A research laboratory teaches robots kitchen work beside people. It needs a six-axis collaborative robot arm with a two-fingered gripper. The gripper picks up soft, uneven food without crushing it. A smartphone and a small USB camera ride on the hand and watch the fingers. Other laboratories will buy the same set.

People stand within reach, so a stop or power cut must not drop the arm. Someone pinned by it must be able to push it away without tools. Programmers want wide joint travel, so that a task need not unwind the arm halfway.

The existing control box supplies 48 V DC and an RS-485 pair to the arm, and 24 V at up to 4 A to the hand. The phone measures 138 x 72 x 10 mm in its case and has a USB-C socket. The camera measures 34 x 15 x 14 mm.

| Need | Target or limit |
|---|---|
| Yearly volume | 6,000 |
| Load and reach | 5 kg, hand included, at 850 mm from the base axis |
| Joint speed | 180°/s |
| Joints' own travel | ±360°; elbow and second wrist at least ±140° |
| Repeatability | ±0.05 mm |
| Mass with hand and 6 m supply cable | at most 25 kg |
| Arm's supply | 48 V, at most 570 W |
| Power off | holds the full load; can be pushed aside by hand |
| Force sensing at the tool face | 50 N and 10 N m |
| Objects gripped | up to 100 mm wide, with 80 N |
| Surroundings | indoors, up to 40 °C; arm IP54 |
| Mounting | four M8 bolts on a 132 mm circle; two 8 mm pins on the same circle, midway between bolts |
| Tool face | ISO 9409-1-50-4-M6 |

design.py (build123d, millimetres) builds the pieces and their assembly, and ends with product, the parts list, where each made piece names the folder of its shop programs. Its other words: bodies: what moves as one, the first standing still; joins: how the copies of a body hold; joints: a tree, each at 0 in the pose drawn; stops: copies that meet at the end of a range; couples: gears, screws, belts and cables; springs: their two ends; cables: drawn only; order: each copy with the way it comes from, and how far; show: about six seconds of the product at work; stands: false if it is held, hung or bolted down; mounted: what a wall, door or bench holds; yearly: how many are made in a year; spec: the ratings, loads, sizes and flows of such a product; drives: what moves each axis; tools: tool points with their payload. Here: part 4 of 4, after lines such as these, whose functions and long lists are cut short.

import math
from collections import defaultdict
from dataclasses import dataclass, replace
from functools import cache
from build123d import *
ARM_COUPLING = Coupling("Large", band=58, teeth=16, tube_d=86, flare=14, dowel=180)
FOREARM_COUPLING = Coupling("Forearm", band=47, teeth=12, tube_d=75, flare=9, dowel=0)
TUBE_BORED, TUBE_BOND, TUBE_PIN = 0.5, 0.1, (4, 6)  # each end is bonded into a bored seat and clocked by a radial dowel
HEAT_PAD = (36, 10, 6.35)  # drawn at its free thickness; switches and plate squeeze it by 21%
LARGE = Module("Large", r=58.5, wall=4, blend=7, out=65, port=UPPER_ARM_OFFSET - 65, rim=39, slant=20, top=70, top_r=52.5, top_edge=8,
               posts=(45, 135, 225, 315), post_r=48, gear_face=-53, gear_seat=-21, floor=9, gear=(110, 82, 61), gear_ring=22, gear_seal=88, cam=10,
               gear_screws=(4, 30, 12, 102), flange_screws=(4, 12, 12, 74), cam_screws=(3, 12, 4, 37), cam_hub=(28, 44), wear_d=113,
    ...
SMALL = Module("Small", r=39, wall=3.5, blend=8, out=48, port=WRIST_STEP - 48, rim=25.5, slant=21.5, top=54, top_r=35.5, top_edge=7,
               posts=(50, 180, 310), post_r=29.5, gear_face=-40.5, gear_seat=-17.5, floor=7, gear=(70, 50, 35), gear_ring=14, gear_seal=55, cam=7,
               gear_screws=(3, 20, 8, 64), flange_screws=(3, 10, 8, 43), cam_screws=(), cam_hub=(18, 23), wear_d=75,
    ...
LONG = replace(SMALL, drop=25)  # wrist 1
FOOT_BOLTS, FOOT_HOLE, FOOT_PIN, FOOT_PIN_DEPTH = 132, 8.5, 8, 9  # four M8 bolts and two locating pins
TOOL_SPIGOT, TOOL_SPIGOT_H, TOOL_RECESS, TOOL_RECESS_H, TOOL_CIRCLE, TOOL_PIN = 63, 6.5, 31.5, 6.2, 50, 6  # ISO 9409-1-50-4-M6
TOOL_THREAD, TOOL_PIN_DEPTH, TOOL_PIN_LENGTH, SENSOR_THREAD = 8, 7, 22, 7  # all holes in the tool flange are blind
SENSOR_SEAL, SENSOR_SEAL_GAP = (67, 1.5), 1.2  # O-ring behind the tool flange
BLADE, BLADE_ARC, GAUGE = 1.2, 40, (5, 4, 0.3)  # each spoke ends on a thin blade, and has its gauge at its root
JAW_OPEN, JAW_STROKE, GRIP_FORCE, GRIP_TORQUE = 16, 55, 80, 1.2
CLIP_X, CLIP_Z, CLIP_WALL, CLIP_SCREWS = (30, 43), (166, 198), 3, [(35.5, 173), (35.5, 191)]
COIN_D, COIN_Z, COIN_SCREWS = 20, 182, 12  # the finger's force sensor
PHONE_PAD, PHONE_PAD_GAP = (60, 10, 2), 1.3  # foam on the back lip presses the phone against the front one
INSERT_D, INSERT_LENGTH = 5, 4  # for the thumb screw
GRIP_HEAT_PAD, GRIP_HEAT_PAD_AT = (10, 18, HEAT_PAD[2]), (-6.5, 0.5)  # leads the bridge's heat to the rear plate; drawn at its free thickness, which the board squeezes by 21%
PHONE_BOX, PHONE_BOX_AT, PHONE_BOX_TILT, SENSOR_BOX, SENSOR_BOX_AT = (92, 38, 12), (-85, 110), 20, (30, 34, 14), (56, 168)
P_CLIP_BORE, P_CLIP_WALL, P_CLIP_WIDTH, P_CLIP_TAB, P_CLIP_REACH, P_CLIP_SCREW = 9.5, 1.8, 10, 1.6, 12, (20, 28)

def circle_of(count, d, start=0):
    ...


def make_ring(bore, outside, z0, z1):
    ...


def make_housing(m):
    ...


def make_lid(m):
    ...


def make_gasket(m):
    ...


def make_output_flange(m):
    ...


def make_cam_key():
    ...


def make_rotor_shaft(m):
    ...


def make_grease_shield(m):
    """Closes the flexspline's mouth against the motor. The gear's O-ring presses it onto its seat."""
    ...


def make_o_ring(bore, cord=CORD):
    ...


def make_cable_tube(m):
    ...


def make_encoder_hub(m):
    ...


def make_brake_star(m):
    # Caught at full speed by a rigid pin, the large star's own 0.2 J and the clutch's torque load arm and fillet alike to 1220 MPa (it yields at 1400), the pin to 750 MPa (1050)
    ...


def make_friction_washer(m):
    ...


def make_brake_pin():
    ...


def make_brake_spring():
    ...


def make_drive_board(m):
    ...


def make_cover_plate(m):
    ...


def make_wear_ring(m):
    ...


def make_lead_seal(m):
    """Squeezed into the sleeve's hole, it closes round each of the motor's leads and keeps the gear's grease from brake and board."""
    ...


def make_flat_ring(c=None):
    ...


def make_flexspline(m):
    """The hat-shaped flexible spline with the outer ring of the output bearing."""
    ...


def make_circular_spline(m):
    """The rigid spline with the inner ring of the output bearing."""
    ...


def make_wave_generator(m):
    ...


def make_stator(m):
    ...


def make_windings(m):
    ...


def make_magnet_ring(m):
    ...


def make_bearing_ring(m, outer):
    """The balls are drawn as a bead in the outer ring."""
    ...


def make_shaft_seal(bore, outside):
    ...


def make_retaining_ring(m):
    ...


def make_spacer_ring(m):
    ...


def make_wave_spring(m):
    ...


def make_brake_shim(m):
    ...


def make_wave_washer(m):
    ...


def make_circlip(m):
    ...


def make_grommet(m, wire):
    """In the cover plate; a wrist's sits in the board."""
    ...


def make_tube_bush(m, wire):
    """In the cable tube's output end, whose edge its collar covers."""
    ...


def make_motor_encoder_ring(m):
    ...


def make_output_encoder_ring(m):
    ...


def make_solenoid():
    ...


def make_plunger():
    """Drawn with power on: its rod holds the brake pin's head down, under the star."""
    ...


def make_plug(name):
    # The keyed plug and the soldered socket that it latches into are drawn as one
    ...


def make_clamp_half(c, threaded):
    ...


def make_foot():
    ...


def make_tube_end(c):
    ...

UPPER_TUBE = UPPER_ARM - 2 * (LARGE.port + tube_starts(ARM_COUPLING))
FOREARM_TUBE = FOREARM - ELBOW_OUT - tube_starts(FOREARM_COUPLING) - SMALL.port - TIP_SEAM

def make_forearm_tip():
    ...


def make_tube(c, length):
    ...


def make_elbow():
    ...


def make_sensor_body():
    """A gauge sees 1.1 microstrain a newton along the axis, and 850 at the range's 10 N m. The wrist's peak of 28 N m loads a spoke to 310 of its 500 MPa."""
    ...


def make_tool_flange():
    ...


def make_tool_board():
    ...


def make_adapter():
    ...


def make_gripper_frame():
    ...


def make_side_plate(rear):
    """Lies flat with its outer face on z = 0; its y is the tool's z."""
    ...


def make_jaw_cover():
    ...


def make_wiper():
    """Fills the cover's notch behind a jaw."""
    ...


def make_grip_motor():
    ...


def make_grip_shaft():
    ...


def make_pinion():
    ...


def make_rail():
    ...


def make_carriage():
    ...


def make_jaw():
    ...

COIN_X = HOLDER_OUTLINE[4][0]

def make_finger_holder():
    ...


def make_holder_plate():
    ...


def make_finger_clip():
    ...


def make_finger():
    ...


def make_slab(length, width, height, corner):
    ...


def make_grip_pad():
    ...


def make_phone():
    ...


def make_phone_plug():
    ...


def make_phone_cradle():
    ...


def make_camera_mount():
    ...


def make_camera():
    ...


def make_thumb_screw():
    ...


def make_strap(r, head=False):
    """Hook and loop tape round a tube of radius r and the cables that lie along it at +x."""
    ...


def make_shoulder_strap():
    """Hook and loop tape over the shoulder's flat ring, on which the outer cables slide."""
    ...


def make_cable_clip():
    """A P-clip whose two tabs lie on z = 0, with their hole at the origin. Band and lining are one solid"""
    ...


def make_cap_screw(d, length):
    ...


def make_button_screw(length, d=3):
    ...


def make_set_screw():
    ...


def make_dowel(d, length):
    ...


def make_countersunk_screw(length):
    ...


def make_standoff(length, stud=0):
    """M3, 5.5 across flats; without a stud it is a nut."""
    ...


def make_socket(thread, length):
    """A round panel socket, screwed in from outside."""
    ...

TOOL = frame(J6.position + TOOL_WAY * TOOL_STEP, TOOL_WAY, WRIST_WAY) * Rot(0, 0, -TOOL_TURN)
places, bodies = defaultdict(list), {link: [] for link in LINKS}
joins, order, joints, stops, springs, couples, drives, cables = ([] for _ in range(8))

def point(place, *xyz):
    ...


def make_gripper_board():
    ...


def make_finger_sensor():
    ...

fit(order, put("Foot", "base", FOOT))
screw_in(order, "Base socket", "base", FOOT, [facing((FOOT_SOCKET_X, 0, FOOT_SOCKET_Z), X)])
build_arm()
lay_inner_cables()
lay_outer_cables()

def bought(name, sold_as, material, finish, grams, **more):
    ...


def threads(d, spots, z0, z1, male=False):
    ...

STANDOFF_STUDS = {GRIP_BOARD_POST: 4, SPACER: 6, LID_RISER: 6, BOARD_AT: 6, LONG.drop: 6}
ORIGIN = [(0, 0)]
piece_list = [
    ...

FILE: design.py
    bought("Finger sensor", "coin force sensor 20 mm, six axes", "aluminium", "dark grey", 3, threads=threads(3, circle_of(4, COIN_SCREWS), 0, COIN_X - CLIP_X[1])),
    bought("Phone", "smartphone in its case", "plastic", "#2e2c36 plastic", 200), bought("Camera", "USB camera module 34 x 15 x 14", "plastic", "#30302e plastic", 10),
    bought("Phone plug", "USB-C plug with a short grip, moulded on its cable, 3 A", "plastic", "black plastic", 2),
    bought("Thumb screw", "thumb screw M4 x 8 with plastic knob 15", "steel", "#8fb08f plastic", 3, threads=threads(4, ORIGIN, 0, -8, True)),
    bought("Phone adapter", "USB network adapter", "plastic", "#3a3638 plastic", 45), bought("Sensor hub", "USB interface for two force sensors", "plastic", "black plastic", 15),
    bought("Cable clip", f"rubber-lined P-clip {P_CLIP_BORE} x {P_CLIP_WIDTH} for M3", "stainless steel", "stainless steel", 4),

    *[bought(f"{link} strap", f"hook and loop cable strap, {length} long", "fabric", "black fabric", 5, flexible=True) for link, length in (("Shoulder", 450), ("Upper arm", 350), ("Forearm", 300))]]


def copies(name, piece):
    return [place * piece for place in places[name]]


if __name__ == "__main__":
    assembly = Compound(children=[
        *copies("Foot", make_foot()),  # Foot
        *copies("Long housing", make_housing(LONG)),  # Long housing
        *copies("Elbow counterpart", make_elbow()),  # Elbow counterpart
        *copies("Upper arm tube", make_tube(ARM_COUPLING, UPPER_TUBE)),  # Upper arm tube
        *copies("Upper arm tube end", make_tube_end(ARM_COUPLING)),  # Upper arm tube end
        *copies("Forearm tube", make_tube(FOREARM_COUPLING, FOREARM_TUBE)),  # Forearm tube
        *copies("Forearm tube end", make_tube_end(FOREARM_COUPLING)),  # Forearm tube end
        *copies("Forearm tip", make_forearm_tip()),  # Forearm tip
        *copies("Large clamp plain", make_clamp_half(ARM_COUPLING, threaded=False)),  # Large clamp plain
        *copies("Large clamp tapped", make_clamp_half(ARM_COUPLING, threaded=True)),  # Large clamp tapped
        *copies("Large flat ring", make_flat_ring(ARM_COUPLING)),  # Large flat ring
        *copies("Forearm clamp plain", make_clamp_half(FOREARM_COUPLING, threaded=False)),  # Forearm clamp plain
        *copies("Forearm clamp tapped", make_clamp_half(FOREARM_COUPLING, threaded=True)),  # Forearm clamp tapped
        *copies("Forearm flat ring", make_flat_ring(FOREARM_COUPLING)),  # Forearm flat ring
        *copies("Wrist flat ring", make_flat_ring()),  # Wrist flat ring
        *copies("Large housing", make_housing(LARGE)),  # Large housing
        *copies("Large lid", make_lid(LARGE)),  # Large lid
        *copies("Large output flange", make_output_flange(LARGE)),  # Large output flange
        *copies("Large rotor shaft", make_rotor_shaft(LARGE)),  # Large rotor shaft
        *copies("Large cable tube", make_cable_tube(LARGE)),  # Large cable tube
        *copies("Large encoder hub", make_encoder_hub(LARGE)),  # Large encoder hub
        *copies("Large brake star", make_brake_star(LARGE)),  # Large brake star
        *copies("Large drive board", make_drive_board(LARGE)),  # Large drive board
        *copies("Large cover plate", make_cover_plate(LARGE)),  # Large cover plate
        *copies("Large wear ring", make_wear_ring(LARGE)),  # Large wear ring
        *copies("Large flexspline", make_flexspline(LARGE)),  # Large flexspline
        *copies("Large circular spline", make_circular_spline(LARGE)),  # Large circular spline
        *copies("Large wave generator", make_wave_generator(LARGE)),  # Large wave generator
        *copies("Large stator", make_stator(LARGE)),  # Large stator
        *copies("Large windings", make_windings(LARGE)),  # Large windings
        *copies("Large magnet ring", make_magnet_ring(LARGE)),  # Large magnet ring
        *copies("Large shaft seal", make_shaft_seal(LARGE.seal_d, LARGE.bearing[1])),  # Large shaft seal
        *copies("Large front seal", make_shaft_seal(LARGE.brake_d, LARGE.seal_case)),  # Large front seal
        *copies("Large grease shield", make_grease_shield(LARGE)),  # Large grease shield
        *copies("Large gear seal", make_o_ring(LARGE.gear_seal)),  # Large gear seal
        *copies("Large flange seal", make_o_ring(LARGE.flange_seal)),  # Large flange seal
        *copies("Large retaining ring", make_retaining_ring(LARGE)),  # Large retaining ring
        *copies("Large spacer ring", make_spacer_ring(LARGE)),  # Large spacer ring
        *copies("Large friction washer", make_friction_washer(LARGE)),  # Large friction washer
        *copies("Large wave spring", make_wave_spring(LARGE)),  # Large wave spring
        *copies("Large brake shim", make_brake_shim(LARGE)),  # Large brake shim
        *copies("Large wave washer", make_wave_washer(LARGE)),  # Large wave washer
        *copies("Large circlip", make_circlip(LARGE)),  # Large circlip
        *copies("Large motor encoder ring", make_motor_encoder_ring(LARGE)),  # Large motor encoder ring
        *copies("Large output encoder ring", make_output_encoder_ring(LARGE)),  # Large output encoder ring
        *copies("Large lid gasket", make_gasket(LARGE)),  # Large lid gasket
        *copies("Large bearing outer ring", make_bearing_ring(LARGE, outer=True)),  # Large bearing outer ring
        *copies("Large bearing inner ring", make_bearing_ring(LARGE, outer=False)),  # Large bearing inner ring
        *copies("Small housing", make_housing(SMALL)),  # Small housing
        *copies("Small lid", make_lid(SMALL)),  # Small lid
        *copies("Small output flange", make_output_flange(SMALL)),  # Small output flange
        *copies("Small rotor shaft", make_rotor_shaft(SMALL)),  # Small rotor shaft
        *copies("Small cable tube", make_cable_tube(SMALL)),  # Small cable tube
        *copies("Small encoder hub", make_encoder_hub(SMALL)),  # Small encoder hub
        *copies("Small brake star", make_brake_star(SMALL)),  # Small brake star
        *copies("Small drive board", make_drive_board(SMALL)),  # Small drive board
        *copies("Small cover plate", make_cover_plate(SMALL)),  # Small cover plate
        *copies("Small wear ring", make_wear_ring(SMALL)),  # Small wear ring
        *copies("Small flexspline", make_flexspline(SMALL)),  # Small flexspline
        *copies("Small circular spline", make_circular_spline(SMALL)),  # Small circular spline
        *copies("Small wave generator", make_wave_generator(SMALL)),  # Small wave generator
        *copies("Small stator", make_stator(SMALL)),  # Small stator
        *copies("Small windings", make_windings(SMALL)),  # Small windings
        *copies("Small magnet ring", make_magnet_ring(SMALL)),  # Small magnet ring
        *copies("Small shaft seal", make_shaft_seal(SMALL.seal_d, SMALL.bearing[1])),  # Small shaft seal
        *copies("Small front seal", make_shaft_seal(SMALL.brake_d, SMALL.seal_case)),  # Small front seal
        *copies("Small grease shield", make_grease_shield(SMALL)),  # Small grease shield
        *copies("Small gear seal", make_o_ring(SMALL.gear_seal)),  # Small gear seal
        *copies("Small flange seal", make_o_ring(SMALL.flange_seal)),  # Small flange seal
        *copies("Small retaining ring", make_retaining_ring(SMALL)),  # Small retaining ring
        *copies("Small spacer ring", make_spacer_ring(SMALL)),  # Small spacer ring
        *copies("Small friction washer", make_friction_washer(SMALL)),  # Small friction washer
        *copies("Small wave spring", make_wave_spring(SMALL)),  # Small wave spring
        *copies("Small brake shim", make_brake_shim(SMALL)),  # Small brake shim
        *copies("Small wave washer", make_wave_washer(SMALL)),  # Small wave washer
        *copies("Small circlip", make_circlip(SMALL)),  # Small circlip
        *copies("Small motor encoder ring", make_motor_encoder_ring(SMALL)),  # Small motor encoder ring
        *copies("Small output encoder ring", make_output_encoder_ring(SMALL)),  # Small output encoder ring
        *copies("Small lid gasket", make_gasket(SMALL)),  # Small lid gasket
        *copies("Small bearing outer ring", make_bearing_ring(SMALL, outer=True)),  # Small bearing outer ring
        *copies("Small bearing inner ring", make_bearing_ring(SMALL, outer=False)),  # Small bearing inner ring
        *copies("Lead seal", make_lead_seal(LARGE)),  # Lead seal
        *copies("Small lead seal", make_lead_seal(SMALL)),  # Small lead seal
        *copies("Cam key", make_cam_key()),  # Cam key
        *copies("Brake pin", make_brake_pin()),  # Brake pin
        *copies("Sensor body", make_sensor_body()),  # Sensor body
        *copies("Tool flange", make_tool_flange()),  # Tool flange
        *copies("Tool board", make_tool_board()),  # Tool board
        *copies("Gripper frame", make_gripper_frame()),  # Gripper frame
        *copies("Gripper board", make_gripper_board()),  # Gripper board
        *copies("Jaw cover", make_jaw_cover()),  # Jaw cover
        *copies("Jaw", make_jaw()),  # Jaw
        *copies("Wiper", make_wiper()),  # Wiper
        *copies("Pinion", make_pinion()),  # Pinion
        *copies("Rail", make_rail()),  # Rail
        *copies("Carriage", make_carriage()),  # Carriage
        *copies("Finger holder", make_finger_holder()),  # Finger holder
        *copies("Holder plate", make_holder_plate()),  # Holder plate
        *copies("Finger sensor", make_finger_sensor()),  # Finger sensor
        *copies("Finger clip", make_finger_clip()),  # Finger clip
        *copies("Finger", make_finger()),  # Finger
        *copies("Grip pad", make_grip_pad()),  # Grip pad
        *copies("Phone", make_phone()),  # Phone
        *copies("Phone cradle", make_phone_cradle()),  # Phone cradle
        *copies("Phone pad", make_slab(*PHONE_PAD, 2)),  # Phone pad
        *copies("Phone plug", make_phone_plug()),  # Phone plug
        *copies("Camera mount", make_camera_mount()),  # Camera mount
        *copies("Camera", make_camera()),  # Camera
        *copies("Thumb screw", make_thumb_screw()),  # Thumb screw
        *copies("Brake pin spring", make_brake_spring()),  # Brake pin spring
        *copies("Brake solenoid", make_solenoid()),  # Brake solenoid
        *copies("Solenoid plunger", make_plunger()),  # Solenoid plunger
        *copies("Gripper adapter", make_adapter()),  # Gripper adapter
        *copies("Gripper front plate", make_side_plate(rear=False)),  # Gripper front plate
        *copies("Gripper rear plate", make_side_plate(rear=True)),  # Gripper rear plate
        *copies("Gripper motor", make_grip_motor()),  # Gripper motor
        *copies("Gripper motor shaft", make_grip_shaft()),  # Gripper motor shaft
        *copies("Strain gauge", make_slab(*GAUGE, 0.5)),  # Strain gauge
        *copies("Phone adapter", make_slab(*PHONE_BOX, 3)),  # Phone adapter
        *copies("Sensor hub", make_slab(*SENSOR_BOX, 2)),  # Sensor hub
        *copies("Cable clip", make_cable_clip()),  # Cable clip
        *copies("Shoulder strap", make_shoulder_strap()),  # Shoulder strap
        *copies("Upper arm strap", make_strap(ARM_COUPLING.tube_d / 2, head=True)),  # Upper arm strap
        *copies("Forearm strap", make_strap(FOREARM_COUPLING.tube_d / 2)),  # Forearm strap
        *copies("Base socket", make_socket(20, 9)),  # Base socket
        *copies("Tool socket", make_socket(8, 5)),  # Tool socket
        *copies("Motor plug", make_plug("Motor plug")),  # Motor plug
        *copies("Power plug", make_plug("Power plug")),  # Power plug
        *copies("Data plug", make_plug("Data plug")),  # Data plug
        *copies("Small motor plug", make_plug("Small motor plug")),  # Small motor plug
        *copies("Small power plug", make_plug("Small power plug")),  # Small power plug
        *copies("Sensor plug", make_plug("Sensor plug")),  # Sensor plug
        *copies("Tool plug", make_plug("Tool plug")),  # Tool plug
        *copies("Gripper motor plug", make_plug("Gripper motor plug")),  # Gripper motor plug
        *copies("Screw M2x5", make_cap_screw(2, 5)),  # Screw M2x5
        *copies("Set screw M2x3", make_set_screw()),  # Set screw M2x3
        *copies("Screw M3x6", make_cap_screw(3, 6)),  # Screw M3x6
        *copies("Screw M3x8", make_cap_screw(3, 8)),  # Screw M3x8
        *copies("Screw M3x10", make_cap_screw(3, 10)),  # Screw M3x10
        *copies("Screw M3x12", make_cap_screw(3, 12)),  # Screw M3x12
        *copies("Screw M3x20", make_cap_screw(3, 20)),  # Screw M3x20
        *copies("Screw M4x10", make_cap_screw(4, 10)),  # Screw M4x10
        *copies("Screw M4x12", make_cap_screw(4, 12)),  # Screw M4x12
        *copies("Screw M4x16", make_cap_screw(4, 16)),  # Screw M4x16
        *copies("Screw M4x30", make_cap_screw(4, 30)),  # Screw M4x30
        *copies("Screw M5x16", make_cap_screw(5, 16)),  # Screw M5x16
        *copies("Screw M6x12", make_cap_screw(6, 12)),  # Screw M6x12
        *copies("Button screw M3x5", make_button_screw(5)),  # Button screw M3x5
        *copies("Button screw M3x6", make_button_screw(6)),  # Button screw M3x6
        *copies("Button screw M3x10", make_button_screw(10)),  # Button screw M3x10
        *copies("Button screw M3x35", make_button_screw(35)),  # Button screw M3x35
        *copies("Button screw M4x12", make_button_screw(12, 4)),  # Button screw M4x12
        *copies("Lid screw M3x6", make_button_screw(6)),  # Lid screw M3x6
        *copies("Lid screw M3x8", make_button_screw(8)),  # Lid screw M3x8
        *copies("Countersunk screw M3x6", make_countersunk_screw(6)),  # Countersunk screw M3x6
        *copies("Countersunk screw M3x8", make_countersunk_screw(8)),  # Countersunk screw M3x8
        *copies("Countersunk screw M3x10", make_countersunk_screw(10)),  # Countersunk screw M3x10
        *copies("Standoff 5", make_standoff(5, STANDOFF_STUDS[5])),  # Standoff 5
        *copies("Standoff 6", make_standoff(6, STANDOFF_STUDS[6])),  # Standoff 6
        *copies("Standoff 10", make_standoff(10, STANDOFF_STUDS[10])),  # Standoff 10
        *copies("Standoff 22", make_standoff(22, STANDOFF_STUDS[22])),  # Standoff 22
        *copies("Standoff 25", make_standoff(25, STANDOFF_STUDS[25])),  # Standoff 25
        *copies("Heat pad", make_slab(*HEAT_PAD, 1)),  # Heat pad
        *copies("Gripper heat pad", make_slab(*GRIP_HEAT_PAD, 1)),  # Gripper heat pad
        *copies("Sensor seal", make_o_ring(*SENSOR_SEAL)),  # Sensor seal
        *copies("Grommet", make_grommet(LARGE, LARGE.wire)),  # Grommet
        *copies("Small grommet", make_grommet(SMALL, SMALL.wire)),  # Small grommet
        *copies("Elbow grommet", make_grommet(LARGE, SMALL.wire)),  # Elbow grommet
        *copies("Tube bush", make_tube_bush(LARGE, LARGE.wire)),  # Tube bush
        *copies("Elbow tube bush", make_tube_bush(LARGE, SMALL.wire)),  # Elbow tube bush
        *copies("Small tube bush", make_tube_bush(SMALL, SMALL.wire)),  # Small tube bush
        *copies("Threaded insert", make_ring(4, INSERT_D, -INSERT_LENGTH, 0)),  # Threaded insert
        *copies("Nut M3", make_standoff(2.4)),  # Nut M3
        *copies("Dowel pin", make_dowel(TOOL_PIN, TOOL_PIN_LENGTH)),  # Dowel pin
        *copies("Tube dowel", make_dowel(*TUBE_PIN)),  # Tube dowel
    ])

product = {
    "name": "Six-axis collaborative arm, 5 kg at 850 mm, with parallel gripper",
    "yearly": 6000,
    "pieces": {name: entry for entries in piece_list for name, entry in entries.items()},
    "bodies": bodies, "joins": joins, "joints": joints, "stops": stops, "springs": springs, "couples": couples, "drives": drives, "order": order,
    "tools": [{"on": "Tool flange-1", "at": point(TOOL, 0, 0, 0), "payload_kg": 5}],
    # No mains reaches the arm: supply, fuse, earth and the resistor that takes the braking energy are in the control box.
    # 48 V, 12 A peak: control box, base socket, then the red and black wires from drive board to drive board and on to the tool board; each board has its fuse.
    # 12 V, 0.5 A (gates, brake), 5 V, 0.2 A (encoders) and 3.3 V, 0.1 A (processors, bus): made on each drive board.
    # Each motor: its own board's three-phase bridge, by the yellow, green and blue leads to the motor plug (at peak torque 12 A r.m.s. large, 4.4 A small).
    # Each phase's shunt has an amplifier that reads both ways about 1.65 V; a thermistor watches the bridge.
    # Each brake solenoid: its board's brake switch, by a twin lead. Its 9 V winding pulls in on the full 12 V (0.3 A for 0.2 s) and is then pulsed to half that current (0.9 W).
    # At 80 C it gives 0.58 N against the 0.22 N of spring and weight with the pin up, and holds with 0.87 N against 0.47 N.
    # Encoders: nonius readers on the board's underside, 0.4 mm above the rings. Two face each other across the output ring, which cancels its run-out and the board's shift.
    # Safety: a second processor on each drive board has one of these two readers, checks the first, and switches the 12 V of gates and brake.
    # When that 12 V fails, a capacitor keeps the bridge's three lower switches on, which shorts the joint's motor until the pin holds.
    # Strain gauges: two bridges at each spoke's root, for bending along and across the axis, by a flat lead and a sensor plug to the tool board's converter; eight signals give the six loads.
    # Tool socket: 0, 12 or 24 V through a switch that limits at 1.6 A, two outputs, two inputs and RS-485, all from the tool board.
    # Data: RS-485 on the white twisted pair, from board to board. Each plug that carries RS-485, the tool's and the gripper's too, has a TVS array.
    # Gripper: by an outer cable from the control box, 24 V, 3.2 A peak for bridge and brake, and 24 V, 0.1 A for its processor and encoder. Its brake holds closed jaws, motor off.
    # Stop button: on the pendant; the control box slows the arm, then cuts the 48 V and the gripper's 3.2 A rail. All seven bridges stop driving, the joints' six short their motors, and all seven brakes fall in.
    # Phone, camera and finger sensors: 5 V USB on the other outer cables.
    # A twisted pair, a twin lead or a cable of several cores is drawn as one strand
    "cables": cables,
    "show": [{"move": {"base": -20, "shoulder": 28, "elbow": 22, "wrist 1": 22, "wrist 2": 20, "wrist 3": 40, "grip": 300}, "seconds": 1.6},
             {"move": {"grip": -40}, "seconds": 0.6},
             {"move": {"base": 70, "shoulder": 15, "elbow": -10, "wrist 1": -20, "wrist 2": -25, "wrist 3": -60}, "seconds": 1.6},
             {"move": {"shoulder": 38, "elbow": 5, "wrist 1": 15, "wrist 2": 20}, "seconds": 0.9},
             {"move": {"grip": 300}, "seconds": 0.5},
             {"move": {"base": 0, "shoulder": 0, "elbow": 0, "wrist 1": 0, "wrist 2": 0, "wrist 3": 0, "grip": 0}, "seconds": 1.4}],
    "stands": False, "mounted": ["Foot-1"],
    "spec": {"grams": 21700 + 1800, "volts": 48, "watts": 570,
             "work": [{"drive": "grip", "by": "motor", "out": "right jaw", "travel": JAW_STROKE, "newtons": 2 * GRIP_FORCE, "rated": 1000 * GRIP_TORQUE}],
             "mates": [["Foot-1", f"PCD {FOOT_BOLTS}"], ["Tool flange-1", f"PCD {TOOL_CIRCLE}"]]},
}
